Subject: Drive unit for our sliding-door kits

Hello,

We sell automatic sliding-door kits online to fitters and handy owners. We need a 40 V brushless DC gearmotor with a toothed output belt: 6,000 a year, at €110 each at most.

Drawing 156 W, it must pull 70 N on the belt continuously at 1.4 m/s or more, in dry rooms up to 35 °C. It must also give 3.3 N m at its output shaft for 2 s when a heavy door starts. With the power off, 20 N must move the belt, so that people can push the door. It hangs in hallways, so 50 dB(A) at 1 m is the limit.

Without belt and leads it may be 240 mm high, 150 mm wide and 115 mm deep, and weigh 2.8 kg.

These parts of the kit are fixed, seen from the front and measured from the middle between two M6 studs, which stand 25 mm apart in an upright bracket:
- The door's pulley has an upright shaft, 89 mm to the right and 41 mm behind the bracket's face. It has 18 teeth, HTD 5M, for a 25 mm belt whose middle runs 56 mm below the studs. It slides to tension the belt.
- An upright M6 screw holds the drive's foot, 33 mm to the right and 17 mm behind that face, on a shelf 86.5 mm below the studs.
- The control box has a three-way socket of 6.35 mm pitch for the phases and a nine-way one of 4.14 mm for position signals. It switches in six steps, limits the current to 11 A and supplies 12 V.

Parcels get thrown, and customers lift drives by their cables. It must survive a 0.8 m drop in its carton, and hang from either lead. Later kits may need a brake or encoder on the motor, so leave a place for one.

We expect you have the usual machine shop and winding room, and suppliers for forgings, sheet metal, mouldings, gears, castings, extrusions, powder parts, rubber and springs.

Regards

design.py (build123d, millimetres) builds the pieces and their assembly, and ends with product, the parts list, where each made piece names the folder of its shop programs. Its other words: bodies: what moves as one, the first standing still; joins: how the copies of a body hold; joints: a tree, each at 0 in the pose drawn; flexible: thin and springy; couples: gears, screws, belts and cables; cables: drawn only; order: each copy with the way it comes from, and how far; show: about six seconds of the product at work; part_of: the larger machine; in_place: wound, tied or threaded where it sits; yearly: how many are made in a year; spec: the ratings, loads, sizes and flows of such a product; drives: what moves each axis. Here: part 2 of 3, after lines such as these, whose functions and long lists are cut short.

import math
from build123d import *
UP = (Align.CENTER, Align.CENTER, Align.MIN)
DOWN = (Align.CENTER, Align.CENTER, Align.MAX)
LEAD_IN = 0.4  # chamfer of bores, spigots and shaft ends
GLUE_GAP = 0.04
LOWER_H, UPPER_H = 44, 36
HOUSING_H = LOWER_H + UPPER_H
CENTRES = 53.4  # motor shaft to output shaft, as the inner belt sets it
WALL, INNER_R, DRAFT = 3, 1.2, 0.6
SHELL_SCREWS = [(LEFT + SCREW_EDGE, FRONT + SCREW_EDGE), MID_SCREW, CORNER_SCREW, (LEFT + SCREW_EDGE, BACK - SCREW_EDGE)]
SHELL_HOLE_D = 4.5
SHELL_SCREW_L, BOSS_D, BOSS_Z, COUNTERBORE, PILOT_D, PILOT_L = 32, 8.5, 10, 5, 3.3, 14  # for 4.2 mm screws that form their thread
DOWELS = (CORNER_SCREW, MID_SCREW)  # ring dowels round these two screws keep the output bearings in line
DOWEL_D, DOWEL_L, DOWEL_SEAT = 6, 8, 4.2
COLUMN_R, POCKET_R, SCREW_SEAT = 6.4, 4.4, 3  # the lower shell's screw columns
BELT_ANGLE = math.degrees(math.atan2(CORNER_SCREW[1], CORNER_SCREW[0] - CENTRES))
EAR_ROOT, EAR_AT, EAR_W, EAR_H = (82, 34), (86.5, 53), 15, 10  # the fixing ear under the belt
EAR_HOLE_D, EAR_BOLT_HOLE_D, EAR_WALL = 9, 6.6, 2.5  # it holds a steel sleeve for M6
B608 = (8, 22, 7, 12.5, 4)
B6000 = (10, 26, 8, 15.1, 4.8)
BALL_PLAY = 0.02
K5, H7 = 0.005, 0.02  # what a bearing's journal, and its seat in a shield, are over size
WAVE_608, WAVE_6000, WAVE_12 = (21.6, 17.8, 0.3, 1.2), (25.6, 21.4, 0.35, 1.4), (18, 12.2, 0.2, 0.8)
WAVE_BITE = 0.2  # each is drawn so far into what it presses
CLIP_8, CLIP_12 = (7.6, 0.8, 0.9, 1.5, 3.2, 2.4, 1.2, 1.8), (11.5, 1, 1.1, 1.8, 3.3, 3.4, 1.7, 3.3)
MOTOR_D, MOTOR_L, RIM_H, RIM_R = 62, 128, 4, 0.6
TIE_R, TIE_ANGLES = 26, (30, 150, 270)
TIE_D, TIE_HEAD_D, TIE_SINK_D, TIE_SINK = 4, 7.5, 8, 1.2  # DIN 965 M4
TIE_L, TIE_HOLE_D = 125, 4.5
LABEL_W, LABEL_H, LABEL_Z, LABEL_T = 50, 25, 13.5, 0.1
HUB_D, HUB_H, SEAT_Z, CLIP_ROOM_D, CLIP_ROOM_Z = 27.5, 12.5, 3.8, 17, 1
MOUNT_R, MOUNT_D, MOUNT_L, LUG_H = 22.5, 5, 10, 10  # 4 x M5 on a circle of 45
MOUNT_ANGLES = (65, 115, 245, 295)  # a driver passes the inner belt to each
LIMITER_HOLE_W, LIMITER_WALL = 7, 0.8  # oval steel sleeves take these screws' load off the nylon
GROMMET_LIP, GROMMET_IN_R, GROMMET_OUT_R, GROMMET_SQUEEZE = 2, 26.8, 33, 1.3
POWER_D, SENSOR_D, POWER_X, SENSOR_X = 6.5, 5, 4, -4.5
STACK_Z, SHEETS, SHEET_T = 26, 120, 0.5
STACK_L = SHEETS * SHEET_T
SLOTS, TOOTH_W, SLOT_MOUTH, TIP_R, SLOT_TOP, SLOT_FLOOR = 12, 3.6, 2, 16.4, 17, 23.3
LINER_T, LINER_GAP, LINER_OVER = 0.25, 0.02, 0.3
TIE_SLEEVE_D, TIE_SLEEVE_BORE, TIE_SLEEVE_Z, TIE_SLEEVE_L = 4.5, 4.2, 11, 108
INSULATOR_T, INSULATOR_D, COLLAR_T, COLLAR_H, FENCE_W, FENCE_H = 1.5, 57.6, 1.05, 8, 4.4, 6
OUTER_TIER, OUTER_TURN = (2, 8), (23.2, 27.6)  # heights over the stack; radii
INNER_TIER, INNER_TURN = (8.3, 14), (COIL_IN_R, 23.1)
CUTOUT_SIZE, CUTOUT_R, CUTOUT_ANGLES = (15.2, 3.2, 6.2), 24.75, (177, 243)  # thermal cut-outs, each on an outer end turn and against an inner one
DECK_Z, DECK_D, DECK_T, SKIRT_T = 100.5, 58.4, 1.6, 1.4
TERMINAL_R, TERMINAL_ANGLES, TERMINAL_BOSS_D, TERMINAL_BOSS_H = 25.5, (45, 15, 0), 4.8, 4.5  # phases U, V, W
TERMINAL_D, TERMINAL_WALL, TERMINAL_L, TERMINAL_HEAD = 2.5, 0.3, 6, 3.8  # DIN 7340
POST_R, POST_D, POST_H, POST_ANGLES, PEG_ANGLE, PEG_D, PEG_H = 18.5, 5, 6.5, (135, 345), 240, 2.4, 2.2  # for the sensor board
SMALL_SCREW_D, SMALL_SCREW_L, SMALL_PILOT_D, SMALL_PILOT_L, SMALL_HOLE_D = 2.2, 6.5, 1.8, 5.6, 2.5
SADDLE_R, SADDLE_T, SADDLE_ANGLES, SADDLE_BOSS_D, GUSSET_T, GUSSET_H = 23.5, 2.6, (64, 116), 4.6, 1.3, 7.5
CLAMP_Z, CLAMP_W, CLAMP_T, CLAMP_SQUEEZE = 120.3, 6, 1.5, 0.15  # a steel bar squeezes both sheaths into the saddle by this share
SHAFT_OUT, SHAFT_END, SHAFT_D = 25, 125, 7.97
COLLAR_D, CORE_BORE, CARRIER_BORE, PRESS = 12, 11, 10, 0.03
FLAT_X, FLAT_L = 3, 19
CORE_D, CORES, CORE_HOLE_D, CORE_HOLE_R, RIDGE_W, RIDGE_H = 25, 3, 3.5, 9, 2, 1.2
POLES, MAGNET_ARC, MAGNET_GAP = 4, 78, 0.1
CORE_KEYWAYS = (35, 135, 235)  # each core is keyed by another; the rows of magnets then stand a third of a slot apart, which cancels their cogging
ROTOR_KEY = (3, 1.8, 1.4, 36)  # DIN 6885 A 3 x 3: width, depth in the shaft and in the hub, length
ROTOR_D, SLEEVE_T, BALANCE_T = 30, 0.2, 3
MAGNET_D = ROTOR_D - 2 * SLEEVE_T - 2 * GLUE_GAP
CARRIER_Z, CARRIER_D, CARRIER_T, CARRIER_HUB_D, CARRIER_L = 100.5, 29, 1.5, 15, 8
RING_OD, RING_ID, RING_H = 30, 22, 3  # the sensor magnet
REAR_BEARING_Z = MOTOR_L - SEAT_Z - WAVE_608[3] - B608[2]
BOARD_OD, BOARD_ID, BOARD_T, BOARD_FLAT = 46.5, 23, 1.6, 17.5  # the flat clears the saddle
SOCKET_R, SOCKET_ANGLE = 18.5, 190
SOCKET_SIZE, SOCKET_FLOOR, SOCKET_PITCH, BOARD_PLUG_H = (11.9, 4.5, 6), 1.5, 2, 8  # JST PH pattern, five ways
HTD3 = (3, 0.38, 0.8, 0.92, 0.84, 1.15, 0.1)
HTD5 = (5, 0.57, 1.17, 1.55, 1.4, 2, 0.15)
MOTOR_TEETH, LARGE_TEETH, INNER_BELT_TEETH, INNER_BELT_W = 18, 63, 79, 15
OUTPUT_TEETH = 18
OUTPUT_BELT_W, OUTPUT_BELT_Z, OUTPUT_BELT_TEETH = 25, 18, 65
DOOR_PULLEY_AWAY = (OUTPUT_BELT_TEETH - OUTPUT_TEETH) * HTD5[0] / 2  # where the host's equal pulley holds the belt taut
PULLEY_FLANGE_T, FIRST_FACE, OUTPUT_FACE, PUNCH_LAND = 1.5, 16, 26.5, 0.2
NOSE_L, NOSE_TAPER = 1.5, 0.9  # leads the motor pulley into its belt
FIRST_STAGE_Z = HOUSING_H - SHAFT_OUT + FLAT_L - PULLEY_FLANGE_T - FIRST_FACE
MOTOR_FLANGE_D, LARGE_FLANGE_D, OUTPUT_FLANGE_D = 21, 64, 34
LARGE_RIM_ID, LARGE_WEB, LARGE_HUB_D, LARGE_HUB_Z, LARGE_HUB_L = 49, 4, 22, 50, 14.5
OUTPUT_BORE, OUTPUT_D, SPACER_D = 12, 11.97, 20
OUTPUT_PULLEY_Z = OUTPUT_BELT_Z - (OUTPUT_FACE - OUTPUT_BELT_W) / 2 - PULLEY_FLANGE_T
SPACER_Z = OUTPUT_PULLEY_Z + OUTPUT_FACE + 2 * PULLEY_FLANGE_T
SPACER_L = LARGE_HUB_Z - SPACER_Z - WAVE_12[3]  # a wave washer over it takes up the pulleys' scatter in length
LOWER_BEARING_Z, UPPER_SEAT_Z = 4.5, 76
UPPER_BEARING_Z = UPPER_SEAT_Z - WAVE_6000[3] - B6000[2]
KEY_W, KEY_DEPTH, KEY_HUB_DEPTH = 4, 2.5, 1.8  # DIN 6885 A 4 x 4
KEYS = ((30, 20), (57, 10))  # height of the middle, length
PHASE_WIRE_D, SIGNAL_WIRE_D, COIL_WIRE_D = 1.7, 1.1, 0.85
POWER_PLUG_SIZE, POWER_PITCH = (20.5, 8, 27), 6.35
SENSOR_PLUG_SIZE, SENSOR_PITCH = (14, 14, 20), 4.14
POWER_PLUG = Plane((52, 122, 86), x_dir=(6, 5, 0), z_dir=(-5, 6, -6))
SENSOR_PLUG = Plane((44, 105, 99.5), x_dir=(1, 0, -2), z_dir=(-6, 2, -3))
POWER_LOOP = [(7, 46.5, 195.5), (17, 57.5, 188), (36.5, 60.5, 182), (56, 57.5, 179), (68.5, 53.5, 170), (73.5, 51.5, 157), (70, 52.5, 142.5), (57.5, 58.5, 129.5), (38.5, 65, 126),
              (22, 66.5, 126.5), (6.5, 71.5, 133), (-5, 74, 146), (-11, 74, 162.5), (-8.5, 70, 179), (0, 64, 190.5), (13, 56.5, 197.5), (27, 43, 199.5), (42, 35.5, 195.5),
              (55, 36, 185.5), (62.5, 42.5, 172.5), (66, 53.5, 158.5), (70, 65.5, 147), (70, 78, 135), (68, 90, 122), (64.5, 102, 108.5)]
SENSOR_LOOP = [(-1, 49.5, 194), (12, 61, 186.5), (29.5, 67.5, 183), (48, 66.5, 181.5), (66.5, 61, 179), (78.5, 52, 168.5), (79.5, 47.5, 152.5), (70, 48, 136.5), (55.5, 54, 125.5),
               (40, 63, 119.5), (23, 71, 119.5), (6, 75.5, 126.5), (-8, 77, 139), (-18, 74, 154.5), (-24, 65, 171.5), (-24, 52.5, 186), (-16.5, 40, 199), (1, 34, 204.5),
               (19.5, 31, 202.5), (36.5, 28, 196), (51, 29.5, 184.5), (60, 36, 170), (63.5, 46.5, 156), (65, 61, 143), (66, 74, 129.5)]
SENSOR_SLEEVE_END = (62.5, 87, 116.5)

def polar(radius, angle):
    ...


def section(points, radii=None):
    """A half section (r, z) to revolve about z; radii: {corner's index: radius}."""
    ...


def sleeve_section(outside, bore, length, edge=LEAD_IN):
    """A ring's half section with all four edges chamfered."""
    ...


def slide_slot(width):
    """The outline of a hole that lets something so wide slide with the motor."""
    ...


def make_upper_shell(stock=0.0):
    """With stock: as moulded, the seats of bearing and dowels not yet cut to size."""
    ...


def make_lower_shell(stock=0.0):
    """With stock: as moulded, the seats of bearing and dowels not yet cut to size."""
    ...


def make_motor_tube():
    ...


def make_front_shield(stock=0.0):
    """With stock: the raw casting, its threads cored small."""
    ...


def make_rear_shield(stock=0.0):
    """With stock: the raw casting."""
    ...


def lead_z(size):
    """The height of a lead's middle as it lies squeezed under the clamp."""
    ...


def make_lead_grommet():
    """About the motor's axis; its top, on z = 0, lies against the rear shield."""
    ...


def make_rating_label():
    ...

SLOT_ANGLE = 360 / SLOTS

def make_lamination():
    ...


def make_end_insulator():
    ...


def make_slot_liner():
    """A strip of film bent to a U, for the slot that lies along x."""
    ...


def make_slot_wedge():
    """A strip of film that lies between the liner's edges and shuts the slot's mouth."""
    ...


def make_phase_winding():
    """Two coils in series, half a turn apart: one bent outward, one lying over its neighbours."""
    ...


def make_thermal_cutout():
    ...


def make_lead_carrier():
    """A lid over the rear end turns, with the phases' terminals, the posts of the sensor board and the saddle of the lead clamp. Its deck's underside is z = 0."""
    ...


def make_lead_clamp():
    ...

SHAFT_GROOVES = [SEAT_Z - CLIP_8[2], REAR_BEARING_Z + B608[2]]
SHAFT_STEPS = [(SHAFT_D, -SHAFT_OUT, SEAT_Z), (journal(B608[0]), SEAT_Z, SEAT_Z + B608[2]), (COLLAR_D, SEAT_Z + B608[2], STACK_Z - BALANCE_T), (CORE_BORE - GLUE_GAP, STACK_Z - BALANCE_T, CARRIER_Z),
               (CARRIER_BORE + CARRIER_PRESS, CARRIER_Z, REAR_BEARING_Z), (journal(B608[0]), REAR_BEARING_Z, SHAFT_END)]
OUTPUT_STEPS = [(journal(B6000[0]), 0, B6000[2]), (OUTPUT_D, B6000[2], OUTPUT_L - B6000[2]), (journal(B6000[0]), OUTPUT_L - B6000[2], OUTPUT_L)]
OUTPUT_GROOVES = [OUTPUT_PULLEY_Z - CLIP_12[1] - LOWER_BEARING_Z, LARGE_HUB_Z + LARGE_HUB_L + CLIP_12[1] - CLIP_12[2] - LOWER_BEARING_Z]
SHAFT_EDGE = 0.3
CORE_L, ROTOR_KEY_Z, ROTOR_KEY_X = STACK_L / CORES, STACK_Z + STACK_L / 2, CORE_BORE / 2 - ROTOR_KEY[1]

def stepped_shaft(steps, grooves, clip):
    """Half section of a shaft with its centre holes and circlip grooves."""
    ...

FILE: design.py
def make_motor_shaft():
    with BuildPart() as shaft:
        revolve(stepped_shaft(SHAFT_STEPS, SHAFT_GROOVES, CLIP_8), Axis.Z)
        with Locations((FLAT_X - 0.03, 0, -SHAFT_OUT)):  # the flat that drives the pulley
            Box(SHAFT_D, SHAFT_D, FLAT_L, align=(Align.MIN, Align.CENTER, Align.MIN), mode=Mode.SUBTRACT)
        with BuildSketch(Plane.YZ.offset(ROTOR_KEY_X)):  # in line with it, the keyway for the cores
            with Locations((0, ROTOR_KEY_Z)):
                SlotOverall(ROTOR_KEY[3], ROTOR_KEY[0], rotation=90)
        extrude(amount=ROTOR_KEY[0], mode=Mode.SUBTRACT)
    return shaft.part


def rotor_core_face():
    with BuildSketch() as face:
        Circle(CORE_D / 2)
        with PolarLocations(CORE_D / 2, POLES, 180 / POLES):  # ridges space the magnets
            RectangleRounded(2 * RIDGE_H, RIDGE_W, 0.4)
    return face.sketch


def rotor_core_bore(size):
    width, _, depth, _ = ROTOR_KEY
    with BuildSketch() as bore:
        Circle(size / 2)
        for angle in CORE_KEYWAYS:
            RectangleRounded(CORE_BORE / 2 + depth, width + GLUE_GAP, 0.2, rotation=angle, align=(Align.MIN, Align.CENTER))
    return bore.sketch


def make_rotor_core(stock=0.0):
    """With stock: as sintered, its bore not yet sized."""
    r, raw = CORE_BORE / 2, CORE_BORE / 2 - stock
    with BuildPart() as core:
        extrude(rotor_core_face(), amount=CORE_L)
        with PolarLocations(CORE_HOLE_R, POLES):
            Hole(CORE_HOLE_D / 2)
        extrude(rotor_core_bore(2 * raw), amount=CORE_L, mode=Mode.SUBTRACT)
        for z, way in ((0, 1), (CORE_L, -1)):
            revolve(section([(0, z), (r + LEAD_IN, z), (r, z + way * LEAD_IN), (0, z + way * LEAD_IN)]), Axis.Z, mode=Mode.SUBTRACT)
    return core.part


def make_rotor_magnet():
    with BuildPart() as magnet:
        with BuildSketch():
            Circle(MAGNET_D / 2)
            Circle(CORE_D / 2 + GLUE_GAP, mode=Mode.SUBTRACT)
            Polygon((0, 0), polar(ROTOR_D, -MAGNET_ARC / 2), polar(ROTOR_D, MAGNET_ARC / 2), align=None, mode=Mode.INTERSECT)
        extrude(amount=CORE_L - MAGNET_GAP)
    return magnet.part


def make_magnet_sleeve():
    with BuildPart() as sleeve:
        Cylinder(ROTOR_D / 2, STACK_L + 2 * BALANCE_T, align=UP)
        Hole(ROTOR_D / 2 - SLEEVE_T)
    return sleeve.part


def make_balance_ring():
    with BuildPart() as ring:
        revolve(sleeve_section(MAGNET_D, CORE_BORE, BALANCE_T, SHAFT_EDGE), Axis.Z)
    return ring.part


def carrier_profile():
    pilot, hub, top = RING_ID / 2 - GLUE_GAP, CARRIER_HUB_D / 2, CARRIER_T + RING_H
    return [(CARRIER_D / 2, 0), (CARRIER_D / 2, CARRIER_T), (pilot, CARRIER_T), (pilot, top - LEAD_IN), (pilot - LEAD_IN, top), (hub, top), (hub, CARRIER_L - LEAD_IN), (hub - LEAD_IN, CARRIER_L)]


def make_magnet_carrier():
    bore = CARRIER_BORE / 2
    with BuildPart() as carrier:
        revolve(section([(bore + SHAFT_EDGE, 0), *carrier_profile(), (bore, CARRIER_L), (bore, SHAFT_EDGE)]), Axis.Z)
    return carrier.part


def make_sensor_magnet():
    with BuildPart() as ring:
        revolve(sleeve_section(RING_OD, RING_ID, RING_H, 0.2), Axis.Z)
    return ring.part


# ================================================================ Sensor board

def on_board(angle):
    """The board lies face down, so it sees the motor's angles mirrored."""
    return (180 - angle) % 360


def make_sensor_board():
    with BuildPart() as board:
        with BuildSketch():
            Circle(BOARD_OD / 2)
            Circle(BOARD_ID / 2, mode=Mode.SUBTRACT)
            with Locations((0, BOARD_FLAT)):
                Rectangle(BOARD_OD, BOARD_OD, align=(Align.CENTER, Align.MIN), mode=Mode.SUBTRACT)
            with Locations(*[polar(POST_R, on_board(a)) for a in (*POST_ANGLES, PEG_ANGLE)]):
                Circle(SMALL_HOLE_D / 2, mode=Mode.SUBTRACT)
        extrude(amount=BOARD_T)
    return board.part


def make_board_socket():
    with BuildPart() as socket:
        Box(*SOCKET_SIZE, align=UP)
        with Locations((0, 0, SOCKET_FLOOR)):
            Box(SOCKET_SIZE[0] - 1, SOCKET_SIZE[1] - 1, SOCKET_SIZE[2], align=UP, mode=Mode.SUBTRACT)
            with Locations((0, -SOCKET_SIZE[1] / 2)):  # key
                Box(3 * SOCKET_PITCH, 2, SOCKET_SIZE[2], align=UP, mode=Mode.SUBTRACT)
    return socket.part


def make_board_plug():
    with BuildPart() as plug:
        with Locations((0, 0, SOCKET_FLOOR)):
            Box(SOCKET_SIZE[0] - 1, SOCKET_SIZE[1] - 1 + 2 * PRESS, BOARD_PLUG_H - SOCKET_FLOOR, align=UP)
            with Locations((0, -SOCKET_SIZE[1] / 2 + 0.5)):  # key
                Box(3 * SOCKET_PITCH - 0.2, 1, BOARD_PLUG_H - SOCKET_FLOOR, align=UP)
        with Locations((0, 0, BOARD_PLUG_H)):
            Box(SOCKET_SIZE[0], SOCKET_SIZE[1], 1, align=DOWN)
            with GridLocations(SOCKET_PITCH, 0, 5, 1):
                Cylinder(SIGNAL_WIRE_D / 2 + 0.1, BOARD_PLUG_H, align=DOWN, mode=Mode.SUBTRACT)
    return plug.part


# ================================================================ Belt stages

def pitch_radius(teeth, profile):
    return teeth * profile[0] / (2 * math.pi)


def pulley_face(teeth, profile, first=0.0):
    """A toothed pulley's outline, with a groove at the angle first."""
    _, land, _, root, shoulder, height, play = profile
    pitch_r = pitch_radius(teeth, profile)
    spot = lambda k, along, depth: polar(pitch_r - land - depth, first + 360 * k / teeth + math.degrees(along / pitch_r))
    with BuildSketch() as face:
        with BuildLine():
            for k in range(teeth):
                Line(spot(k, -root - 1.5 * play, 0), spot(k, -shoulder - 1.5 * play, 0.4 * height))
                ThreePointArc(spot(k, -shoulder - 1.5 * play, 0.4 * height), spot(k, 0, height + play), spot(k, shoulder + 1.5 * play, 0.4 * height))
                Line(spot(k, shoulder + 1.5 * play, 0.4 * height), spot(k, root + 1.5 * play, 0))
                ThreePointArc(spot(k, root + 1.5 * play, 0), spot(k + 0.5, 0, 0), spot(k + 1, -root - 1.5 * play, 0))
        make_face()
    return face.sketch


def keyed_bore():
    with BuildSketch() as bore:
        Circle(OUTPUT_BORE / 2)
        Rectangle(OUTPUT_BORE / 2 + KEY_HUB_DEPTH, KEY_W + 0.03, align=(Align.MIN, Align.CENTER))
        fillet(bore.vertices().group_by(Axis.X)[-1], 0.2)
    return bore.sketch


def flatted_bore():
    with BuildSketch() as bore:
        Circle(B608[0] / 2)
        with Locations((FLAT_X, 0)):
            Rectangle(B608[0], B608[0], align=(Align.MIN, Align.CENTER), mode=Mode.SUBTRACT)
    return bore.sketch


def pressed_lead_in(bore):
    """Half section of a bore's chamfer as a punch forms it, ending in a flat."""
    r = bore / 2 + PUNCH_LAND
    return section([(0, 0), (r + SHAFT_EDGE, 0), (r, SHAFT_EDGE), (0, SHAFT_EDGE)])


def make_motor_pulley():
    """Its flange is on top, its tapered nose below z = 0."""
    land = pitch_radius(MOTOR_TEETH, HTD3) - HTD3[1] - PUNCH_LAND
    with BuildPart() as pulley:
        extrude(pulley_face(MOTOR_TEETH, HTD3, 180 / MOTOR_TEETH).moved(Pos(0, 0, -NOSE_L)), amount=NOSE_L + FIRST_FACE)
        revolve(section([(land - NOSE_TAPER, -NOSE_L), (land + 1, -NOSE_L), (land + 1, 0), (land, 0)]), Axis.Z, mode=Mode.SUBTRACT)
        with Locations((0, 0, FIRST_FACE)):
            Cylinder(MOTOR_FLANGE_D / 2, PULLEY_FLANGE_T, align=UP)
        extrude(flatted_bore(), amount=FIRST_FACE + PULLEY_FLANGE_T, both=True, mode=Mode.SUBTRACT)
        revolve(pressed_lead_in(B608[0]).moved(Location((0, 0, FIRST_FACE + PULLEY_FLANGE_T), (180, 0, 0))), Axis.Z, mode=Mode.SUBTRACT)
    return pulley.part


LARGE_FLANGE_Z = FIRST_STAGE_Z - PULLEY_FLANGE_T - LARGE_HUB_Z  # over the hub's lower end


def make_large_pulley():
    """Dished, so that the upper bearing lies inside its rim; its flange is below."""
    with BuildPart() as pulley:
        with Locations((0, 0, LARGE_FLANGE_Z)):
            Cylinder(LARGE_FLANGE_D / 2, PULLEY_FLANGE_T, align=UP)
        extrude(pulley_face(LARGE_TEETH, HTD3).moved(Pos(0, 0, LARGE_FLANGE_Z + PULLEY_FLANGE_T)), amount=FIRST_FACE)
        with Locations((0, 0, LARGE_FLANGE_Z + LARGE_WEB)):
            Cylinder(LARGE_RIM_ID / 2, FIRST_FACE, align=UP, mode=Mode.SUBTRACT)
        Cylinder(LARGE_HUB_D / 2, LARGE_HUB_L, align=UP)
        extrude(keyed_bore(), amount=LARGE_HUB_L, mode=Mode.SUBTRACT)
        revolve(pressed_lead_in(OUTPUT_BORE), Axis.Z, mode=Mode.SUBTRACT)
    return pulley.part


def make_output_pulley():
    """Its own flange is below."""
    with BuildPart() as pulley:
        Cylinder(OUTPUT_FLANGE_D / 2, PULLEY_FLANGE_T, align=UP)
        extrude(pulley_face(OUTPUT_TEETH, HTD5).moved(Pos(0, 0, PULLEY_FLANGE_T)), amount=OUTPUT_FACE)
        extrude(keyed_bore(), amount=OUTPUT_FACE + PULLEY_FLANGE_T, mode=Mode.SUBTRACT)
        revolve(pressed_lead_in(OUTPUT_BORE), Axis.Z, mode=Mode.SUBTRACT)
    return pulley.part


FLANGE_BORE = OUTPUT_BORE + 0.2


def make_pulley_flange():
    with BuildPart() as flange:
        Cylinder(OUTPUT_FLANGE_D / 2, PULLEY_FLANGE_T, align=UP)
        Hole(FLANGE_BORE / 2)
    return flange.part


def make_spacer():
    with BuildPart() as spacer:
        revolve(sleeve_section(SPACER_D, FLANGE_BORE, SPACER_L, SHAFT_EDGE), Axis.Z)
    return spacer.part


def make_output_shaft():
    with BuildPart() as shaft:
        revolve(stepped_shaft(OUTPUT_STEPS, OUTPUT_GROOVES, CLIP_12), Axis.Z)
        with BuildSketch(Plane.YZ.offset(OUTPUT_BORE / 2 - KEY_DEPTH)):
            for middle, length in KEYS:
                with Locations((0, middle - LOWER_BEARING_Z)):
                    SlotOverall(length, KEY_W, rotation=90)
        extrude(amount=KEY_W, mode=Mode.SUBTRACT)
    return shaft.part


def belt_path(circles):
    """The pitch line round circles (x, y, r), anticlockwise; r < 0 where the belt bends backward. Gives arcs (centre, r, heading at the start, length) and the straight runs after them."""
    headings, runs = [], []
    for (x0, y0, r0), (x1, y1, r1) in zip(circles, circles[1:] + circles[:1]):
        apart = math.hypot(x1 - x0, y1 - y0)
        headings.append(math.atan2(y1 - y0, x1 - x0) - math.asin((r1 - r0) / apart))
        runs.append(math.sqrt(apart**2 - (r1 - r0) ** 2))
    turns = [(math.copysign(1, r) * (headings[k] - headings[k - 1])) % (2 * math.pi) * abs(r) for k, (_, _, r) in enumerate(circles)]
    return [(c, headings[k - 1], turns[k], runs[k]) for k, c in enumerate(circles)]


def belt_point(path, s, out):
    """The point that lies s along the pitch line, and out from it toward the belt's back."""
    s %= sum(arc + run for _, _, arc, run in path)
    for (x, y, r), heading, arc, run in path:
        if s <= arc + run + 1e-9:
            heading, on = heading + min(s, arc) / r, max(s - arc, 0)
            return x + (r + out) * math.sin(heading) + on * math.cos(heading), y - (r + out) * math.cos(heading) + on * math.sin(heading)
        s -= arc + run


def belt_face(circles, profile, teeth):
    """A toothed belt's edge; a tooth lies where the first circle's pulley has a groove, toward +x."""
    _, land, back, root, shoulder, height, _ = profile
    path = belt_path(circles)
    pitch = sum(arc + run for _, _, arc, run in path) / teeth
    first = ((math.pi / 2 - path[0][1]) * circles[0][2]) % profile[0]
    spot = lambda k, along, depth: belt_point(path, first + k * pitch + along, -land - depth + 0.02)
    with BuildLine() as smooth:
        s = 0
        for _, _, arc, run in path:
            ThreePointArc(*[belt_point(path, s + arc * f, back) for f in (0, 0.5, 1)])
            Line(belt_point(path, s + arc, back), belt_point(path, s + arc + run, back))
            s += arc + run
    with BuildLine() as toothed:
        for k in range(teeth):
            Line(spot(k, -root, 0), spot(k, -shoulder, 0.4 * height))
            ThreePointArc(spot(k, -shoulder, 0.4 * height), spot(k, 0, height), spot(k, shoulder, 0.4 * height))
            Polyline(spot(k, shoulder, 0.4 * height), spot(k, root, 0), spot(k + 0.5, 0, 0), spot((k + 1) % teeth, -root, 0))
    return Face(smooth.wire(), [toothed.wire()])


INNER_LOOP = [(CENTRES, 0, pitch_radius(LARGE_TEETH, HTD3)), (0, 0, pitch_radius(MOTOR_TEETH, HTD3))]
OUTPUT_LOOP = [(CENTRES + x, y, pitch_radius(OUTPUT_TEETH, HTD5)) for x, y in ((0, 0), polar(DOOR_PULLEY_AWAY, BELT_ANGLE))]


def make_inner_belt():
    edge = belt_face(INNER_LOOP, HTD3, INNER_BELT_TEETH)
    with BuildPart() as belt:
        extrude(edge, amount=INNER_BELT_W, dir=(0, 0, 1))
    return belt.part


def make_output_belt():
    """Taut, as the host's pulley holds it."""
    edge = belt_face(OUTPUT_LOOP, HTD5, OUTPUT_BELT_TEETH)
    with BuildPart() as belt:
        extrude(edge, amount=OUTPUT_BELT_W, dir=(0, 0, 1))
    return belt.part


# ================================================================ Standard parts

def make_inner_ring(bearing):
    bore, outside, width, inner, ball = bearing
    with BuildPart() as ring:
        revolve(sleeve_section(inner, bore, width, 0.3), Axis.Z)
        with Locations((0, 0, width / 2)):  # raceway
            Torus((bore + outside) / 4, ball / 2 + BALL_PLAY, mode=Mode.SUBTRACT)
    return ring.part


def make_outer_ring(bearing):
    """With its shields and its row of balls."""
    bore, outside, width, inner, ball = bearing
    a, b, land, edge = inner / 2 + 0.25, outside / 2, outside / 2 - 2.3, 0.3
    with BuildPart() as ring:
        revolve(section([(a, 0.2), (land, 0.2), (land, 0), (b - edge, 0), (b, edge), (b, width - edge), (b - edge, width), (land, width), (land, width - 0.2), (a, width - 0.2)]), Axis.Z)
        with Locations((0, 0, width / 2)):
            Torus((bore + outside) / 4, ball / 2)
    return ring.part


def make_wave_washer(size):
    outside, inside, sheet, high = size
    wave = (high + WAVE_BITE - sheet) / 2
    rims = [Edge.make_spline([(*polar(d / 2, a), wave + wave * math.cos(math.radians(3 * a))) for a in range(0, 360, 10)], periodic=True) for d in (inside, outside)]
    with BuildPart() as washer:
        extrude(Face.make_surface_from_curves(*rims), amount=sheet, dir=(0, 0, 1))
    return washer.part


def make_circlip(size):
    seat, thick, _, back, lug_h, lug_w, hole, gap = size
    inner, across = seat / 2, (gap + lug_w) / 2
    with BuildPart() as ring:
        with BuildSketch():
            with Locations((0, 0.2 * back)):
                Circle(inner + 0.8 * back)
            with Locations((-across, -0.6 * inner), (across, -0.6 * inner)):
                Rectangle(lug_w, inner + lug_h, align=(Align.CENTER, Align.MAX))
            Circle(inner + lug_h, mode=Mode.INTERSECT)
            Circle(inner, mode=Mode.SUBTRACT)
            Rectangle(gap, inner + 2 * lug_h, align=(Align.CENTER, Align.MAX), mode=Mode.SUBTRACT)
            down = math.sqrt((inner + lug_h - hole) ** 2 - across**2)
            with Locations((-across, -down), (across, -down)):
                Circle(hole / 2, mode=Mode.SUBTRACT)
        extrude(amount=thick)
    return ring.part


def make_key(width, length):
    with BuildPart() as key:
        with BuildSketch():
            SlotOverall(length, width)
        extrude(amount=width)
        chamfer(key.faces().sort_by(Axis.Z)[0].edges() + key.faces().sort_by(Axis.Z)[-1].edges(), 0.2)
    return key.part


def cross_recess(top, size):
    with BuildPart(mode=Mode.PRIVATE) as recess:
        with Locations((0, 0, top)):
            Box(size, size / 5, size, align=DOWN)
            Box(size / 5, size, size, align=DOWN)
            Cone(size / 6, size / 2, size / 2, align=DOWN, mode=Mode.INTERSECT)
    return recess.part


def make_pan_screw(d, length, head, high, point=0.0):
    tip = [(0, -length), (0.1 * d, -length), (d / 2, point - length)] if point else [(0, -length), (0.38 * d, -length), (d / 2, 0.12 * d - length)]
    with BuildPart() as screw:
        revolve(section([*tip, (d / 2, 0), (head / 2, 0), (head / 2, high), (0, high)], {5: 0.55 * high}), Axis.Z)
        add(cross_recess(high, 0.52 * head), mode=Mode.SUBTRACT)
    return screw.part


def make_tie_screw():
    """Countersunk; the top of its head's cone is z = 0."""
    cone = (TIE_HEAD_D - TIE_D) / 2
    with BuildPart() as screw:
        revolve(section([(0, -TIE_L), (0.4 * TIE_D, -TIE_L), (TIE_D / 2, LEAD_IN - TIE_L), (TIE_D / 2, -cone), (TIE_HEAD_D / 2, 0), (TIE_HEAD_D / 2, 0.2), (0, 0.2)]), Axis.Z)
        add(cross_recess(0.2, 4.4), mode=Mode.SUBTRACT)
    return screw.part


def make_limiter():
    """An oval sleeve, pressed into its hole."""
    with BuildPart() as sleeve:
        extrude(slide_slot(LIMITER_HOLE_W + 2 * PRESS), amount=WALL)
        extrude(slide_slot(LIMITER_HOLE_W - 2 * LIMITER_WALL), amount=WALL, mode=Mode.SUBTRACT)
    return sleeve.part


def make_ear_limiter():
    with BuildPart() as sleeve:
        revolve(sleeve_section(EAR_HOLE_D + 2 * PRESS, EAR_BOLT_HOLE_D, EAR_H, 0.25), Axis.Z)
    return sleeve.part


def make_ring_dowel():
    with BuildPart() as dowel:
        revolve(sleeve_section(DOWEL_D + H7, SHELL_HOLE_D, DOWEL_L, 0.25), Axis.Z)
    return dowel.part


def make_tie_sleeve():
    with BuildPart() as sleeve:
        Cylinder(TIE_SLEEVE_D / 2, TIE_SLEEVE_L, align=UP)
        Hole(TIE_SLEEVE_BORE / 2)
    return sleeve.part


def make_terminal():
    """A tubular rivet; a coil's end is soldered in from below and a core of the lead from above."""
    with BuildPart() as rivet:
        Cylinder(TERMINAL_D / 2, TERMINAL_L, align=DOWN)
        Cylinder(TERMINAL_HEAD / 2, TERMINAL_WALL, align=UP)
        Hole(TERMINAL_D / 2 - TERMINAL_WALL)
    return rivet.part


# ================================================================ Plugs

CONTACT_D, CONTACT_Z = 5, 1


def make_power_plug():
    wide, thick, long = POWER_PLUG_SIZE
    with BuildPart() as plug:
        Box(wide, thick, long / 2, align=UP)
        fillet(plug.edges().filter_by(Axis.Z), 1)
        with GridLocations(POWER_PITCH, 0, 3, 1):
            Cylinder(POWER_PITCH / 2 - 0.3, long, align=UP)
            Cylinder(CONTACT_D / 2, long, align=UP, mode=Mode.SUBTRACT)
        with Locations((0, thick / 2, 0)):  # grip
            Box(wide - 5, 5, 2, align=(Align.CENTER, Align.MIN, Align.MIN))
        with BuildSketch(Plane.XZ):  # a latch on each side
            arm = [(wide / 2 - 0.5, 9), (wide / 2 + 2, 9), (wide / 2 + 2, 1), (wide / 2 + 3.2, 1), (wide / 2 + 3.2, long - 1), (wide / 2 + 2.6, long - 1), (wide / 2 + 0.8, long - 4), (wide / 2 + 2, long - 4), (wide / 2 + 2, 12), (wide / 2 - 0.5, 12)]
            Polygon(*arm, align=None)
            mirror(about=Plane.YZ)
        extrude(amount=thick / 2 - 0.5, both=True)
    return plug.part


def make_power_contact():
    with BuildPart() as contact:
        Cylinder(CONTACT_D / 2, 8, align=UP)
        Cylinder(1.5, POWER_PLUG_SIZE[2] - 3, align=UP)
        Cylinder(PHASE_WIRE_D / 2 + 0.1, 3, align=UP, mode=Mode.SUBTRACT)
        with Locations((0, 0, 14)):
            Cylinder(1.05, POWER_PLUG_SIZE[2], align=UP, mode=Mode.SUBTRACT)
    return contact.part


def make_sensor_plug():
    wide, thick, long = SENSOR_PLUG_SIZE
    with BuildPart() as plug:
        Box(wide, thick, 0.6 * long, align=UP)
        fillet(plug.edges().filter_by(Axis.Z), 0.8)
        with GridLocations(SENSOR_PITCH, SENSOR_PITCH, 3, 3):
            Box(SENSOR_PITCH - 0.5, SENSOR_PITCH - 0.5, long, align=UP)
            Cylinder(1.3, long, align=UP, mode=Mode.SUBTRACT)
        with BuildSketch(Plane.YZ):  # latch
            y = thick / 2
            Polygon((y - 0.5, 8), (y + 1.5, 8), (y + 2.2, 2), (y + 3.4, 2), (y + 2.7, long - 2), (y + 2, long - 2), (y + 0.6, long - 4), (y + 1.5, long - 4), (y + 1.5, 10.5), (y - 0.5, 10.5), align=None)
        extrude(amount=3, both=True)
    return plug.part


def at(z, x=0.0, y=0.0, turn=0.0):
    return Location((x, y, z), (0, 0, turn))


def hanging(z, x=0.0, y=0.0):
    """Upside down, with +y kept."""
    return Location((x, y, z), (0, 180, 0))


MOTOR_TOP, STACK_FOOT, STACK_TOP = HOUSING_H + MOTOR_L, HOUSING_H + STACK_Z, HOUSING_H + STACK_Z + STACK_L
DECK, CLAMP = HOUSING_H + DECK_Z, HOUSING_H + CLAMP_Z
BOARD_BACK = DECK + POST_H + BOARD_T
SOCKET = at(BOARD_BACK, *polar(SOCKET_R, SOCKET_ANGLE), SOCKET_ANGLE - 90)
MAGNET_PLACES = [(STACK_FOOT + row * CORE_L + MAGNET_GAP / 2, 360 * k / POLES - keyway) for row, keyway in enumerate(CORE_KEYWAYS) for k in range(POLES)]

if __name__ == "__main__":
    lamination, insulator, liner, winding = make_lamination(), make_end_insulator(), make_slot_liner(), make_phase_winding()
    core, magnet, balance_ring = make_rotor_core(), make_rotor_magnet(), make_balance_ring()
    motor_inner, motor_outer, output_inner, output_outer = make_inner_ring(B608), make_outer_ring(B608), make_inner_ring(B6000), make_outer_ring(B6000)
    clip_8, clip_12, tie_screw, contact = make_circlip(CLIP_8), make_circlip(CLIP_12), make_tie_screw(), make_power_contact()
    motor_screw, small_screw, shell_screw = make_pan_screw(MOUNT_D, MOUNT_L, 9.5, 3.7), make_pan_screw(SMALL_SCREW_D, SMALL_SCREW_L, 4.2, 1.8, 1.76), make_pan_screw(4.2, SHELL_SCREW_L, 8, 3.4, 3.36)
    limiter, dowel, wedge, tie_sleeve, terminal, cutout = make_limiter(), make_ring_dowel(), make_slot_wedge(), make_tie_sleeve(), make_terminal(), make_thermal_cutout()
    in_keyway = lambda z, x=CENTRES + OUTPUT_BORE / 2 - KEY_DEPTH: Location(Plane((x, 0, z), x_dir=(0, 0, 1), z_dir=(1, 0, 0)))
    assembly = Compound(children=[
        Location((0, 0, LOWER_H), (180, 0, 0)) * make_lower_shell(),  # Lower shell-1
        at(LOWER_H) * make_upper_shell(),  # Upper shell-1
        *[hanging(LOWER_H - SCREW_SEAT, x, y) * shell_screw for x, y in SHELL_SCREWS],  # Shell screw
        *[at(LOWER_H + BOSS_Z - DOWEL_SEAT, x, y) * dowel for x, y in DOWELS],  # Ring dowel
        at(0, *EAR_AT) * make_ear_limiter(),  # Ear limiter-1
        at(HOUSING_H) * make_front_shield(),  # Front shield-1
        at(HOUSING_H + RIM_H) * make_motor_tube(),  # Motor tube-1
        hanging(MOTOR_TOP) * make_rear_shield(),  # Rear shield-1
        *[at(MOTOR_TOP - TIE_SINK, *polar(TIE_R, a)) * tie_screw for a in TIE_ANGLES],  # Tie screw
        *[hanging(HOUSING_H - WALL, *polar(MOUNT_R, a)) * motor_screw for a in MOUNT_ANGLES],  # Motor screw
        *[at(HOUSING_H - WALL, *polar(MOUNT_R, a)) * limiter for a in MOUNT_ANGLES],  # Compression limiter
        at(HOUSING_H + LABEL_Z) * make_rating_label(),  # Rating label-1
        at(MOTOR_TOP - RIM_H) * make_lead_grommet(),  # Lead grommet-1
        *[at(STACK_FOOT + k * SHEET_T) * lamination for k in range(SHEETS)],  # Lamination
        hanging(STACK_FOOT) * insulator,  # End insulator-1
        at(STACK_TOP) * insulator,  # End insulator-2
        *[at(STACK_FOOT - INSULATOR_T - LINER_OVER, turn=(k + 0.5) * SLOT_ANGLE) * liner for k in range(SLOTS)],  # Slot liner
        *[at(STACK_FOOT, turn=a + 60) * winding for a in TIE_ANGLES],  # Phase winding
        *[at(STACK_FOOT - INSULATOR_T - LINER_OVER, turn=(k + 0.5) * SLOT_ANGLE) * wedge for k in range(SLOTS)],  # Slot wedge
        *[at(HOUSING_H + TIE_SLEEVE_Z, *polar(TIE_R, a)) * tie_sleeve for a in TIE_ANGLES],  # Tie sleeve
        *[at(STACK_TOP + OUTER_TIER[1], *polar(CUTOUT_R, a), a - 90) * cutout for a in CUTOUT_ANGLES],  # Thermal cutout
        at(DECK) * make_lead_carrier(),  # Lead carrier-1
        *[at(DECK + TERMINAL_BOSS_H, *polar(TERMINAL_R, a)) * terminal for a in TERMINAL_ANGLES],  # Phase terminal
        at(CLAMP) * make_lead_clamp(),  # Lead clamp-1
        *[at(CLAMP + CLAMP_T, *polar(SADDLE_R, a)) * small_screw for a in SADDLE_ANGLES],  # Clamp screw
        hanging(BOARD_BACK) * make_sensor_board(),  # Sensor board-1
        *[at(BOARD_BACK, *polar(POST_R, a)) * small_screw for a in POST_ANGLES],  # Board screw
        SOCKET * make_board_socket(),  # Board socket-1
        SOCKET * make_board_plug(),  # Board plug-1
        at(HOUSING_H) * make_motor_shaft(),  # Motor shaft-1
        in_keyway(HOUSING_H + ROTOR_KEY_Z, ROTOR_KEY_X) * make_key(ROTOR_KEY[0], ROTOR_KEY[3]),  # Rotor key-1
        *[at(STACK_FOOT + row * CORE_L, turn=-keyway) * core for row, keyway in enumerate(CORE_KEYWAYS)],  # Rotor core
        *[at(z, turn=angle) * magnet for z, angle in MAGNET_PLACES],  # Rotor magnet
        *[at(z) * balance_ring for z in (STACK_FOOT - BALANCE_T, STACK_TOP)],  # Balance ring
        at(STACK_FOOT - BALANCE_T) * make_magnet_sleeve(),  # Magnet sleeve-1
        at(HOUSING_H + CARRIER_Z) * make_magnet_carrier(),  # Magnet carrier-1
        at(HOUSING_H + CARRIER_Z + CARRIER_T) * make_sensor_magnet(),  # Sensor magnet-1
        *[at(HOUSING_H + z) * motor_inner for z in (SEAT_Z, REAR_BEARING_Z)],  # Motor bearing inner ring
        *[at(HOUSING_H + z) * motor_outer for z in (SEAT_Z, REAR_BEARING_Z)],  # Motor bearing outer ring
        *[at(HOUSING_H + z, turn=90) * clip_8 for z in (SEAT_Z - CLIP_8[1], REAR_BEARING_Z + B608[2])],  # Small circlip
        at(HOUSING_H + REAR_BEARING_Z + B608[2]) * make_wave_washer(WAVE_608),  # Motor wave washer-1
        at(FIRST_STAGE_Z) * make_motor_pulley(),  # Motor pulley-1
        at(FIRST_STAGE_Z + (FIRST_FACE - INNER_BELT_W) / 2) * make_inner_belt(),  # Inner belt-1
        at(LOWER_BEARING_Z, CENTRES) * make_output_shaft(),  # Output shaft-1
        in_keyway(KEYS[0][0]) * make_key(KEY_W, KEYS[0][1]),  # Long key-1
        in_keyway(KEYS[1][0]) * make_key(KEY_W, KEYS[1][1]),  # Short key-1
        at(OUTPUT_PULLEY_Z, CENTRES) * make_output_pulley(),  # Output pulley-1
        at(SPACER_Z - PULLEY_FLANGE_T, CENTRES) * make_pulley_flange(),  # Pulley flange-1
        at(SPACER_Z, CENTRES) * make_spacer(),  # Spacer-1
        at(SPACER_Z + SPACER_L, CENTRES) * make_wave_washer(WAVE_12),  # Pulley wave washer-1
        at(LARGE_HUB_Z, CENTRES) * make_large_pulley(),  # Large pulley-1
        *[at(z, CENTRES) * clip_12 for z in (OUTPUT_PULLEY_Z - CLIP_12[1], LARGE_HUB_Z + LARGE_HUB_L)],  # Large circlip
        *[at(z, CENTRES) * output_inner for z in (LOWER_BEARING_Z, UPPER_BEARING_Z)],  # Output bearing inner ring
        *[at(z, CENTRES) * output_outer for z in (LOWER_BEARING_Z, UPPER_BEARING_Z)],  # Output bearing outer ring
        at(UPPER_BEARING_Z + B6000[2], CENTRES) * make_wave_washer(WAVE_6000),  # Output wave washer-1
        at(OUTPUT_BELT_Z) * make_output_belt(),  # Output belt-1
        POWER_PLUG.location * make_power_plug(),  # Power plug-1
        *[POWER_PLUG.location * at(CONTACT_Z, k * POWER_PITCH) * contact for k in (-1, 0, 1)],  # Power contact

        SENSOR_PLUG.location * make_sensor_plug(),  # Sensor plug-1
    ])


def copies(name, count):
    return [f"{name}-{k + 1}" for k in range(count)]


def one_by_one(names, way, travel):
    return [{"put": [name], "from": way, "travel": travel} for name in names]


def cable(d, finish, stations):
    """stations: points, or (point, direction); without a direction the cable heads from the point before to the one after."""
    points = [Vector(s[0] if len(s) == 2 else s) for s in stations]
    ways = [Vector(s[1]) if len(s) == 2 else (points[k + 1] - points[k]).normalized() + (points[k] - points[k - 1]).normalized() for k, s in enumerate(stations)]
    return {"d": d, "finish": finish, "through": [["frame", list(p), list(w.normalized())] for p, w in zip(points, ways)]}


def wire(d, colour, corners):
    """A core laid straight from corner to corner, and bent at each as widely as its legs allow."""
    points = [Vector(c) for c in corners]
    legs = [b - a for a, b in zip(points, points[1:])]
    rooms = [leg.length * (1 if k in (0, len(legs) - 1) else 0.5) for k, leg in enumerate(legs)]
    stations = [(points[0], legs[0])]
    for k, corner in enumerate(points[1:-1]):
        for station in [(corner + leg.normalized() * way * min(rooms[k : k + 2] + [4 * d]), leg) for leg, way in zip(legs[k:], (-1, 1))]:
            if (station[0] - stations[-1][0]).length > d and (station[0] - points[-1]).length > d:
                stations.append(station)
    return cable(d, f"{colour} plastic", [*stations, (points[-1], legs[-1])])


def round_motor(radius, angle, z):
    return (*polar(radius, angle), z)


ABOVE, BELOW, REARWARD = [0, 0, 1], [0, 0, -1], [0, 1, 0]
POWER_Z, SENSOR_Z = HOUSING_H + lead_z(POWER_D), HOUSING_H + lead_z(SENSOR_D)
SLEEVE_Y, FAN_Y = 19, 15.2  # the sheaths end inside the clamp, and their cores turn in before the bearing's hub
OUTER_TOP = STACK_TOP + OUTER_TIER[1]
OUTER_MID = sum(OUTER_TURN) / 2
POWER_SLEEVE_END = POWER_PLUG.from_local_coords((0, 0, -13))
SENSOR_END_WAY = Vector(-0.5, 0.6, -0.6)
SIGNAL_COLOURS = ["red", "orange", "yellow", "#1f6b3a", "black"]
SIGNAL_CAVITIES = [(-1, -1), (-1, 0), (-1, 1), (0, 1), (1, 1)]
PHASE_CORES = [(1.2, -1.1), (0, 1), (-1.1, -1.2)]  # where the three cores lie in their sleeve

leads = [
    cable(POWER_D, "#45465a plastic", [((POWER_X, SLEEVE_Y, POWER_Z), REARWARD), ((POWER_X, GROMMET_OUT_R, POWER_Z), REARWARD), *POWER_LOOP, (POWER_SLEEVE_END, POWER_PLUG.z_dir)]),
    cable(SENSOR_D, "#2c2c42 plastic", [((SENSOR_X, SLEEVE_Y, SENSOR_Z), REARWARD), ((SENSOR_X, GROMMET_OUT_R, SENSOR_Z), REARWARD), *SENSOR_LOOP, (SENSOR_SLEEVE_END, SENSOR_END_WAY)]),
]
# Under the carrier's deck each phase rises to its terminal, and the three other ends meet in the star, two of them through a thermal cut-out.
UNDER_DECK, IN_TERMINAL, OVER_BOARD, STAR_ANGLE = OUTER_TOP + 3, DECK + DECK_T, BOARD_BACK + 3, 210
COIL_STARTS = [round_motor(OUTER_MID, 58, OUTER_TOP), round_motor(INNER_TURN[1], 5, UNDER_DECK), round_motor(OUTER_MID, -13, OUTER_TOP)]
coil_ends = [wire(COIL_WIRE_D, "yellow", [start, round_motor(TERMINAL_R, a, UNDER_DECK - 1), round_motor(TERMINAL_R, a, IN_TERMINAL)]) for start, a in zip(COIL_STARTS, TERMINAL_ANGLES)]
star_wires = [wire(SIGNAL_WIRE_D, "yellow", corners) for side in (-1, 1) for corners in (
    [round_motor(INNER_TURN[1], STAR_ANGLE + side * 11, OUTER_TOP + 4.3), round_motor(OUTER_MID, STAR_ANGLE + side * 5, OUTER_TOP + 4.3), round_motor(CUTOUT_R + 1.15, STAR_ANGLE + side * 16, OUTER_TOP + 4.3)],
    [round_motor(CUTOUT_R + 1.15, STAR_ANGLE + side * 16, OUTER_TOP + 1.9), round_motor(OUTER_MID, STAR_ANGLE, OUTER_TOP)])]
# The lead's cores run from the terminals over the board to the clamp. All are laid and fixed before the rear shield goes on.
PHASE_TURNS = [(13, 11.5, POWER_Z - 3), (17, 9, POWER_Z), (15, 11, POWER_Z - 2)]
phase_wires = [wire(PHASE_WIRE_D, "brown", [round_motor(TERMINAL_R, a, IN_TERMINAL), round_motor(TERMINAL_R, a, OVER_BOARD), turn, *[(POWER_X + x, y, POWER_Z + z) for y in (FAN_Y, SLEEVE_Y)]])
               for a, turn, (x, z) in zip(TERMINAL_ANGLES, PHASE_TURNS, PHASE_CORES)]


def board_wire(k, colour):
    """From the k-th way of the board plug, counted from its middle, in a bow to the sensor lead's sheath."""
    up, aside = polar(1.2, 72 * k)
    rise, height = [(SOCKET * Pos(k * SOCKET_PITCH, 0, z)).position for z in (SOCKET_FLOOR, BOARD_PLUG_H + 3.4)], SENSOR_Z + up - 0.6
    return wire(SIGNAL_WIRE_D, colour, [*rise, round_motor(19 + aside, 143, height), *[(SENSOR_X - aside, y, height) for y in (FAN_Y, SLEEVE_Y)]])


board_wires = [board_wire(k - 2, colour) for k, colour in enumerate(SIGNAL_COLOURS)]
power_tails = [wire(PHASE_WIRE_D, "brown", [POWER_PLUG.from_local_coords(p) for p in ((k * PHASE_WIRE_D, 0, -13), (k * POWER_PITCH, 0, -2), (k * POWER_PITCH, 0, CONTACT_Z + 3))]) for k in (-1, 0, 1)]
sensor_tails = [wire(SIGNAL_WIRE_D, colour, [Vector(SENSOR_SLEEVE_END) + SENSOR_PLUG.x_dir * i + SENSOR_PLUG.y_dir * j, *[SENSOR_PLUG.from_local_coords((i * SENSOR_PITCH, j * SENSOR_PITCH, z)) for z in (-5, 4)]])
                for (i, j), colour in zip(SIGNAL_CAVITIES, SIGNAL_COLOURS)]

RATIO, BELT_EFFICIENCY = LARGE_TEETH / MOTOR_TEETH, 0.95
# 0.8 mWb a pole and 42 turns a phase give 0.098 N m an ampere; warm, at the rated current and with 40 V at its plug, the motor reaches its rated speed
MOTOR_RPM, TORQUE_PER_AMP, IDLE_CURRENT, RATED_CURRENT, CURRENT_LIMIT = 3530, 0.098, 0.3, 3.9, 11
# The rated current holds in air of 20 C, where the winding rises by about 90 K; a heavy door takes the limit for 2 s, and on a stall the thermal cut-outs open
RATED_TORQUE, PEAK_TORQUE = [(amps - IDLE_CURRENT) * TORQUE_PER_AMP * RATIO * BELT_EFFICIENCY for amps in (RATED_CURRENT, CURRENT_LIMIT)]
SLACK_PULL = 25
TIGHT_PULL = SLACK_PULL + 1000 * PEAK_TORQUE / pitch_radius(OUTPUT_TEETH, HTD5)
SHEET_NAMES, LINERS, WEDGES, WINDINGS = copies("Lamination", SHEETS), copies("Slot liner", SLOTS), copies("Slot wedge", SLOTS), copies("Phase winding", 3)
CORE_NAMES, MAGNETS = copies("Rotor core", CORES), copies("Rotor magnet", CORES * POLES)
HOUSING_BLACK = "#45465a plastic"

product = {
    "name": "Brushless DC gearmotor with belt gear",
    "yearly": 6000,
    "part_of": "belt-driven door or feeder",
    "pieces": {
        "Lower shell": {"folder": "lower_shell", "material": "PA6-GF30", "finish": HOUSING_BLACK},
        "Upper shell": {"folder": "upper_shell", "material": "PA6-GF30", "finish": HOUSING_BLACK},
        "Front shield": {"folder": "front_shield", "material": "aluminium A380", "finish": "aluminium",
                         "threads": [{"male": False, "d": d, "pitch": pitch, "from": [*polar(r, a), 0], "to": [*polar(r, a), LUG_H]}
                                     for d, pitch, r, angles in ((MOUNT_D, 0.8, MOUNT_R, MOUNT_ANGLES), (TIE_D, 0.7, TIE_R, TIE_ANGLES)) for a in angles]},
        "Rear shield": {"folder": "rear_shield", "material": "aluminium A380", "finish": "aluminium"},
        "Motor tube": {"folder": "motor_tube", "material": "mild steel S235", "finish": "zinc steel"},
        "Lead grommet": {"folder": "lead_grommet", "material": "rubber EPDM", "finish": "black rubber"},
        "Lamination": {"folder": "lamination", "material": "electrical steel M400-50A", "finish": "steel"},
        "End insulator": {"folder": "end_insulator", "material": "PA6-GF30", "finish": "black plastic"},
        "Slot liner": {"folder": "slot_liner", "material": "PET", "finish": "white plastic"},
        "Slot wedge": {"folder": "slot_wedge", "material": "PET", "finish": "white plastic"},
        "Lead carrier": {"folder": "lead_carrier", "material": "PA6-GF30", "finish": "black plastic"},
        "Lead clamp": {"folder": "lead_clamp", "material": "galvanised steel DX51D", "finish": "zinc steel"},
        "Sensor board": {"folder": "sensor_board", "material": "FR4", "finish": "green"},
        "Motor shaft": {"folder": "motor_shaft", "material": "steel C45", "finish": "steel"},
        "Rotor core": {"folder": "rotor_core", "material": "sintered steel", "finish": "steel"},
        "Balance ring": {"folder": "balance_ring", "material": "brass C360", "finish": "brass"},
        "Magnet sleeve": {"folder": "magnet_sleeve", "material": "stainless steel 304", "finish": "stainless steel"},
        "Magnet carrier": {"folder": "magnet_carrier", "material": "aluminium 6061-T6", "finish": "aluminium"},
        "Motor pulley": {"folder": "motor_pulley", "material": "sintered steel", "finish": "steel"},
        "Large pulley": {"folder": "large_pulley", "material": "sintered steel", "finish": "steel"},
        "Output pulley": {"folder": "output_pulley", "material": "sintered steel", "finish": "steel"},
        "Pulley flange": {"folder": "pulley_flange", "material": "galvanised steel DX51D", "finish": "zinc steel"},
        "Spacer": {"folder": "spacer", "material": "free-cutting steel 11SMnPb30", "finish": "steel"},
        "Output shaft": {"folder": "output_shaft", "material": "steel C45", "finish": "steel"},
        "Phase winding": {"bought": "enamelled copper wire 0.85 mm, class B, wound in place: 2 coils of 21 turns, 0.28 ohm", "material": "copper", "finish": "copper", "grams": 52},
        "Thermal cutout": {"bought": "thermal cut-out 15.2 x 6.2 x 3.2, opens at 120 C within 5 K, sealed against resin, 5 A, to break 11 A at 40 V", "material": "PET", "finish": "white plastic", "grams": 0.9},
        "Rotor magnet": {"bought": "neodymium arc magnet, N30SH, 29.5 x 25.1 x 19.9, 78 degrees, magnetised parallel", "material": "neodymium", "finish": "nickel", "grams": 6.1},
        "Sensor magnet": {"bought": "ring magnet 30 x 22 x 3, bonded neodymium, magnetised in place with 4 poles on its face", "material": "bonded neodymium", "finish": "dark grey plastic", "grams": 5.8},
        "Motor bearing inner ring": {"bought": "BEARING 608"},
        "Motor bearing outer ring": {"bought": "BEARING 608"},
        "Output bearing inner ring": {"bought": "BEARING 6000"},
        "Output bearing outer ring": {"bought": "BEARING 6000"},
        "Motor wave washer": {"bought": "wave spring washer for bearing 608, 21.6 x 17.8 x 0.3, 30 N", "material": "spring steel", "finish": "bright steel", "grams": 0.28, "flexible": True},
        "Output wave washer": {"bought": "wave spring washer for bearing 6000, 25.6 x 21.4 x 0.35, 2.5 high, 40 N", "material": "spring steel", "finish": "bright steel", "grams": 0.43, "flexible": True},
        "Pulley wave washer": {"bought": "wave spring washer 12 x 18 x 0.2, for 12 mm shaft, 25 N", "material": "spring steel", "finish": "bright steel", "grams": 0.22, "flexible": True},
        "Small circlip": {"bought": "shaft circlip DIN 471 8 x 0.8, groove 7.6 x 0.9", "material": "spring steel", "finish": "blackened spring steel", "grams": 0.24, "flexible": True},
        "Large circlip": {"bought": "shaft circlip DIN 471 12 x 1, groove 11.5 x 1.1", "material": "spring steel", "finish": "blackened spring steel", "grams": 0.5, "flexible": True},
        "Long key": {"bought": "parallel key DIN6885 A 4 x 4 x 20, steel C45", "material": "steel C45", "finish": "bright steel", "grams": 2.4},
        "Short key": {"bought": "parallel key DIN6885 A 4 x 4 x 10, steel C45", "material": "steel C45", "finish": "bright steel", "grams": 1.1},
        "Rotor key": {"bought": "parallel key DIN6885 A 3 x 3 x 36, steel C45", "material": "steel C45", "finish": "bright steel", "grams": 2.5},
        "Inner belt": {"bought": "timing belt HTD 3M, 15 wide, endless, 237 long, 79 teeth", "material": "rubber", "finish": "black rubber", "grams": 7.7, "flexible": True},
        "Output belt": {"bought": f"timing belt HTD 5M, 25 wide, endless, {5 * OUTPUT_BELT_TEETH} long, {OUTPUT_BELT_TEETH} teeth", "material": "rubber", "finish": "#4a4a58 rubber", "grams": 30, "flexible": True},
        # Tie and motor screws go in with thread lock.
        "Tie screw": {"bought": "countersunk tie screw M4x125, head to DIN 965, cross recess, 8.8", "material": "steel", "finish": "zinc steel", "grams": 11,
                      "threads": [{"male": True, "d": TIE_D, "pitch": 0.7, "from": [0, 0, 25 - TIE_L], "to": [0, 0, -TIE_L]}]},
        "Motor screw": {"bought": "ISO7045 M5x10"},
        "Board screw": {"bought": f"TAPPING {SMALL_SCREW_D}x{SMALL_SCREW_L}"},
        "Clamp screw": {"bought": f"TAPPING {SMALL_SCREW_D}x{SMALL_SCREW_L}"},
        "Shell screw": {"bought": f"TAPPING 4.2x{SHELL_SCREW_L}"},
        "Compression limiter": {"bought": "oval compression limiter for M5, slot 5.4 x 8.4, wall 0.8, 3 long", "material": "steel", "finish": "zinc steel", "grams": 0.5},
        "Ear limiter": {"bought": "knurled compression limiter for M6, 10 long, for a hole of 9", "material": "steel", "finish": "zinc steel", "grams": 2.3},
        "Ring dowel": {"bought": "dowel sleeve 6 x 4.5 x 8, ground", "material": "steel", "finish": "bright steel", "grams": 0.77},
        "Tie sleeve": {"bought": "spiral-wound polyester insulating tube 4.2 x 4.5, class B, cut to 108", "material": "PET", "finish": "white plastic", "grams": 0.3},
        "Phase terminal": {"bought": "tubular rivet 2.5 x 0.3 x 6, DIN 7340, tinned brass, as solder terminal", "material": "brass", "finish": "tin", "grams": 0.13},
        "Rating label": {"bought": "self-adhesive polyester label 50 x 25", "material": "PET", "finish": "#dcdbe0 plastic", "grams": 0.2},
        "Board socket": {"bought": "header of the JST PH pattern, 5 ways, upright, 2 A, PA46 for 125 C", "material": "PA46", "finish": "white plastic", "grams": 0.3},
        "Board plug": {"bought": "plug of the JST PH pattern, 5 ways, with crimp contacts, 2 A, PA46 for 125 C", "material": "PA46", "finish": "white plastic", "grams": 0.3},
        "Power plug": {"bought": "Universal MATE-N-LOK plug, 3 ways, pitch 6.35, with socket contacts, 19 A", "material": "PA6", "finish": "#f2f0ec plastic", "grams": 3},
        "Power contact": {"bought": "Universal MATE-N-LOK plug, 3 ways, pitch 6.35, with socket contacts, 19 A", "material": "brass", "finish": "#b07a3c brass", "grams": 0.6},
        "Sensor plug": {"bought": "Mini-Universal MATE-N-LOK plug, 9 ways, pitch 4.14, with 5 crimp contacts, 5 A", "material": "PA6", "finish": "#e9e2c8 plastic", "grams": 3.5},
    },
    "bodies": {
        "frame": ["Lower shell-1"],
        "rotor": ["Motor shaft-1", "Rotor key-1", *CORE_NAMES, *MAGNETS, *copies("Balance ring", 2), "Magnet sleeve-1", "Magnet carrier-1", "Sensor magnet-1", *copies("Motor bearing inner ring", 2), *copies("Small circlip", 2), "Motor pulley-1"],
        "output": ["Output shaft-1", "Long key-1", "Short key-1", "Output pulley-1", "Pulley flange-1", "Spacer-1", "Pulley wave washer-1", "Large pulley-1", *copies("Large circlip", 2), *copies("Output bearing inner ring", 2)],
    },
    "joins": [
        *[[a, b, "glue"] for a, b in zip(SHEET_NAMES, SHEET_NAMES[1:])],  # the strip comes with bonding varnish, and the stack is baked
        *[[name, "Motor tube-1", "glue"] for name in (SHEET_NAMES[0], SHEET_NAMES[-1])],  # the stack is bonded over its whole length
        ["Rating label-1", "Motor tube-1", "glue"],
        # one dip in resin bonds stack, insulators, liners, windings, wedges, cut-outs, sleeves and lead carrier wherever they touch
        ["End insulator-1", SHEET_NAMES[0], "glue"], ["End insulator-2", SHEET_NAMES[-1], "glue"],
        *[[name, SHEET_NAMES[0], "glue"] for name in LINERS],
        *[[name, LINERS[1 + 4 * k], "glue"] for k, name in enumerate(WINDINGS)],
        *[[name, WINDINGS[(k - 1) % 3], "glue"] for k, name in enumerate(WEDGES)],
        *[[name, "End insulator-2", "glue"] for name in ("Lead carrier-1", *copies("Tie sleeve", 3))],
        *[[name, WINDINGS[1], "glue"] for name in copies("Thermal cutout", 2)],
        *[[name, "Lead carrier-1", "press"] for name in copies("Phase terminal", 3)],
        *[[name, "Motor shaft-1", "glue"] for name in (*CORE_NAMES, *copies("Balance ring", 2))],  # retaining compound; the key clocks the cores and carries the torque
        *[[name, "Motor shaft-1", "press"] for name in ("Magnet carrier-1", *copies("Motor bearing inner ring", 2))],
        *[[name, other, "glue"] for k, name in enumerate(MAGNETS) for other in (CORE_NAMES[k // POLES], "Magnet sleeve-1")],
        # The ring is magnetised on the finished rotor, in a fixture that takes the shaft's flat. Its poles lie in line with those of the middle row,
        # so each latch switches at the crest of its phase's voltage, where a six-step bridge commutates, alike both ways.
        ["Sensor magnet-1", "Magnet carrier-1", "glue"],
        ["Motor pulley-1", "Motor shaft-1", "glue"],  # retaining compound; the flat carries the torque
        ["Motor bearing outer ring-1", "Front shield-1", "glue"],  # retaining compound
        # circlips are spread with pliers and spring into their grooves
        *[[name, "Motor shaft-1", "snap"] for name in copies("Small circlip", 2)],
        *[[name, "Output shaft-1", "snap"] for name in copies("Large circlip", 2)],
        *[[name, "Output shaft-1", "press"] for name in copies("Output bearing inner ring", 2)],
        *[[name, "Lower shell-1", "press"] for name in ("Ear limiter-1", *copies("Ring dowel", 2))],
        *[[name, "Upper shell-1", "press"] for name in copies("Compression limiter", 4)],
        ["Board socket-1", "Sensor board-1", "solder"],
        ["Board plug-1", "Board socket-1", "press"],  # its contacts and friction lock hold it, and it pulls out by hand
    ],
    "joints": [
        {"name": "output", "type": "hinge", "on": "frame", "moves": "output", "at": [CENTRES, 0, LOWER_H], "axis": ABOVE},
        {"name": "motor", "type": "hinge", "on": "frame", "moves": "rotor", "at": [0, 0, STACK_FOOT], "axis": ABOVE},
    ],
    "couples": [
        {"follows": "motor", "drive": "output", "ratio": RATIO, "between": ["Motor pulley-1", "Large pulley-1"], "belt": "Inner belt-1"},
    ],
    "drives": [{"joint": "output", "by": ["Phase winding-1", "Rotor magnet-1"], "rated": round(RATED_TORQUE, 2), "peak": round(PEAK_TORQUE, 1), "speed": round(6 * MOTOR_RPM / RATIO), "brake": False}],
    # Supply: the host's controller, in its own cabinet, with fuse, current limit and stop circuit.
    #   40 V, 3.9 A rated, 11 A limit: its six-step bridge > power plug (19 A) > three cores of 1 mm2 > terminals > phases U, V, W, joined in a star, two of them through thermal cut-outs.
    #   12 V, 16 mA drawn, 100 mA at most: its sensor supply > sensor plug > red and black, 0.25 mm2 > board plug > three Hall latches.
    #   Hall signals: orange, yellow and green, through the same lead to the controller's inputs.
    # Cores and sheaths bear 125 C. The unit has no brake, fan or stop button.
    "cables": [*leads, *phase_wires, *coil_ends, *star_wires, *board_wires, *power_tails, *sensor_tails],
    "order": [
        {"group": "lead carrier", "steps": [
            {"put": ["Lead carrier-1"]},
            {"put": copies("Phase terminal", 3), "from": ABOVE, "travel": 22}]},
        {"group": "wound stack", "steps": [
            {"put": [SHEET_NAMES[0]]},
            *one_by_one(SHEET_NAMES[1:], ABOVE, 2),
            {"put": ["End insulator-1"], "from": BELOW, "travel": 10},
            {"put": ["End insulator-2"], "from": ABOVE, "travel": 10},
            {"put": LINERS, "from": ABOVE, "travel": 75},
            *[{"put": [name], "in_place": "wound"} for name in WINDINGS],
            {"put": WEDGES, "from": ABOVE, "travel": 80},
            {"put": copies("Thermal cutout", 2), "from": ABOVE, "travel": 20},
            {"put": ["@lead carrier"], "from": ABOVE, "travel": 20},
            *[{"put": [name], "from": [*polar(1, a), 0], "travel": 10} for name, a in zip(copies("Tie sleeve", 3), TIE_ANGLES)]]},
        {"group": "stator", "steps": [  # a mandrel holds the stack's bore and turns the saddle to the tube's notch
            {"put": ["Motor tube-1"]},
            {"put": ["@wound stack"], "from": ABOVE, "travel": 120}]},
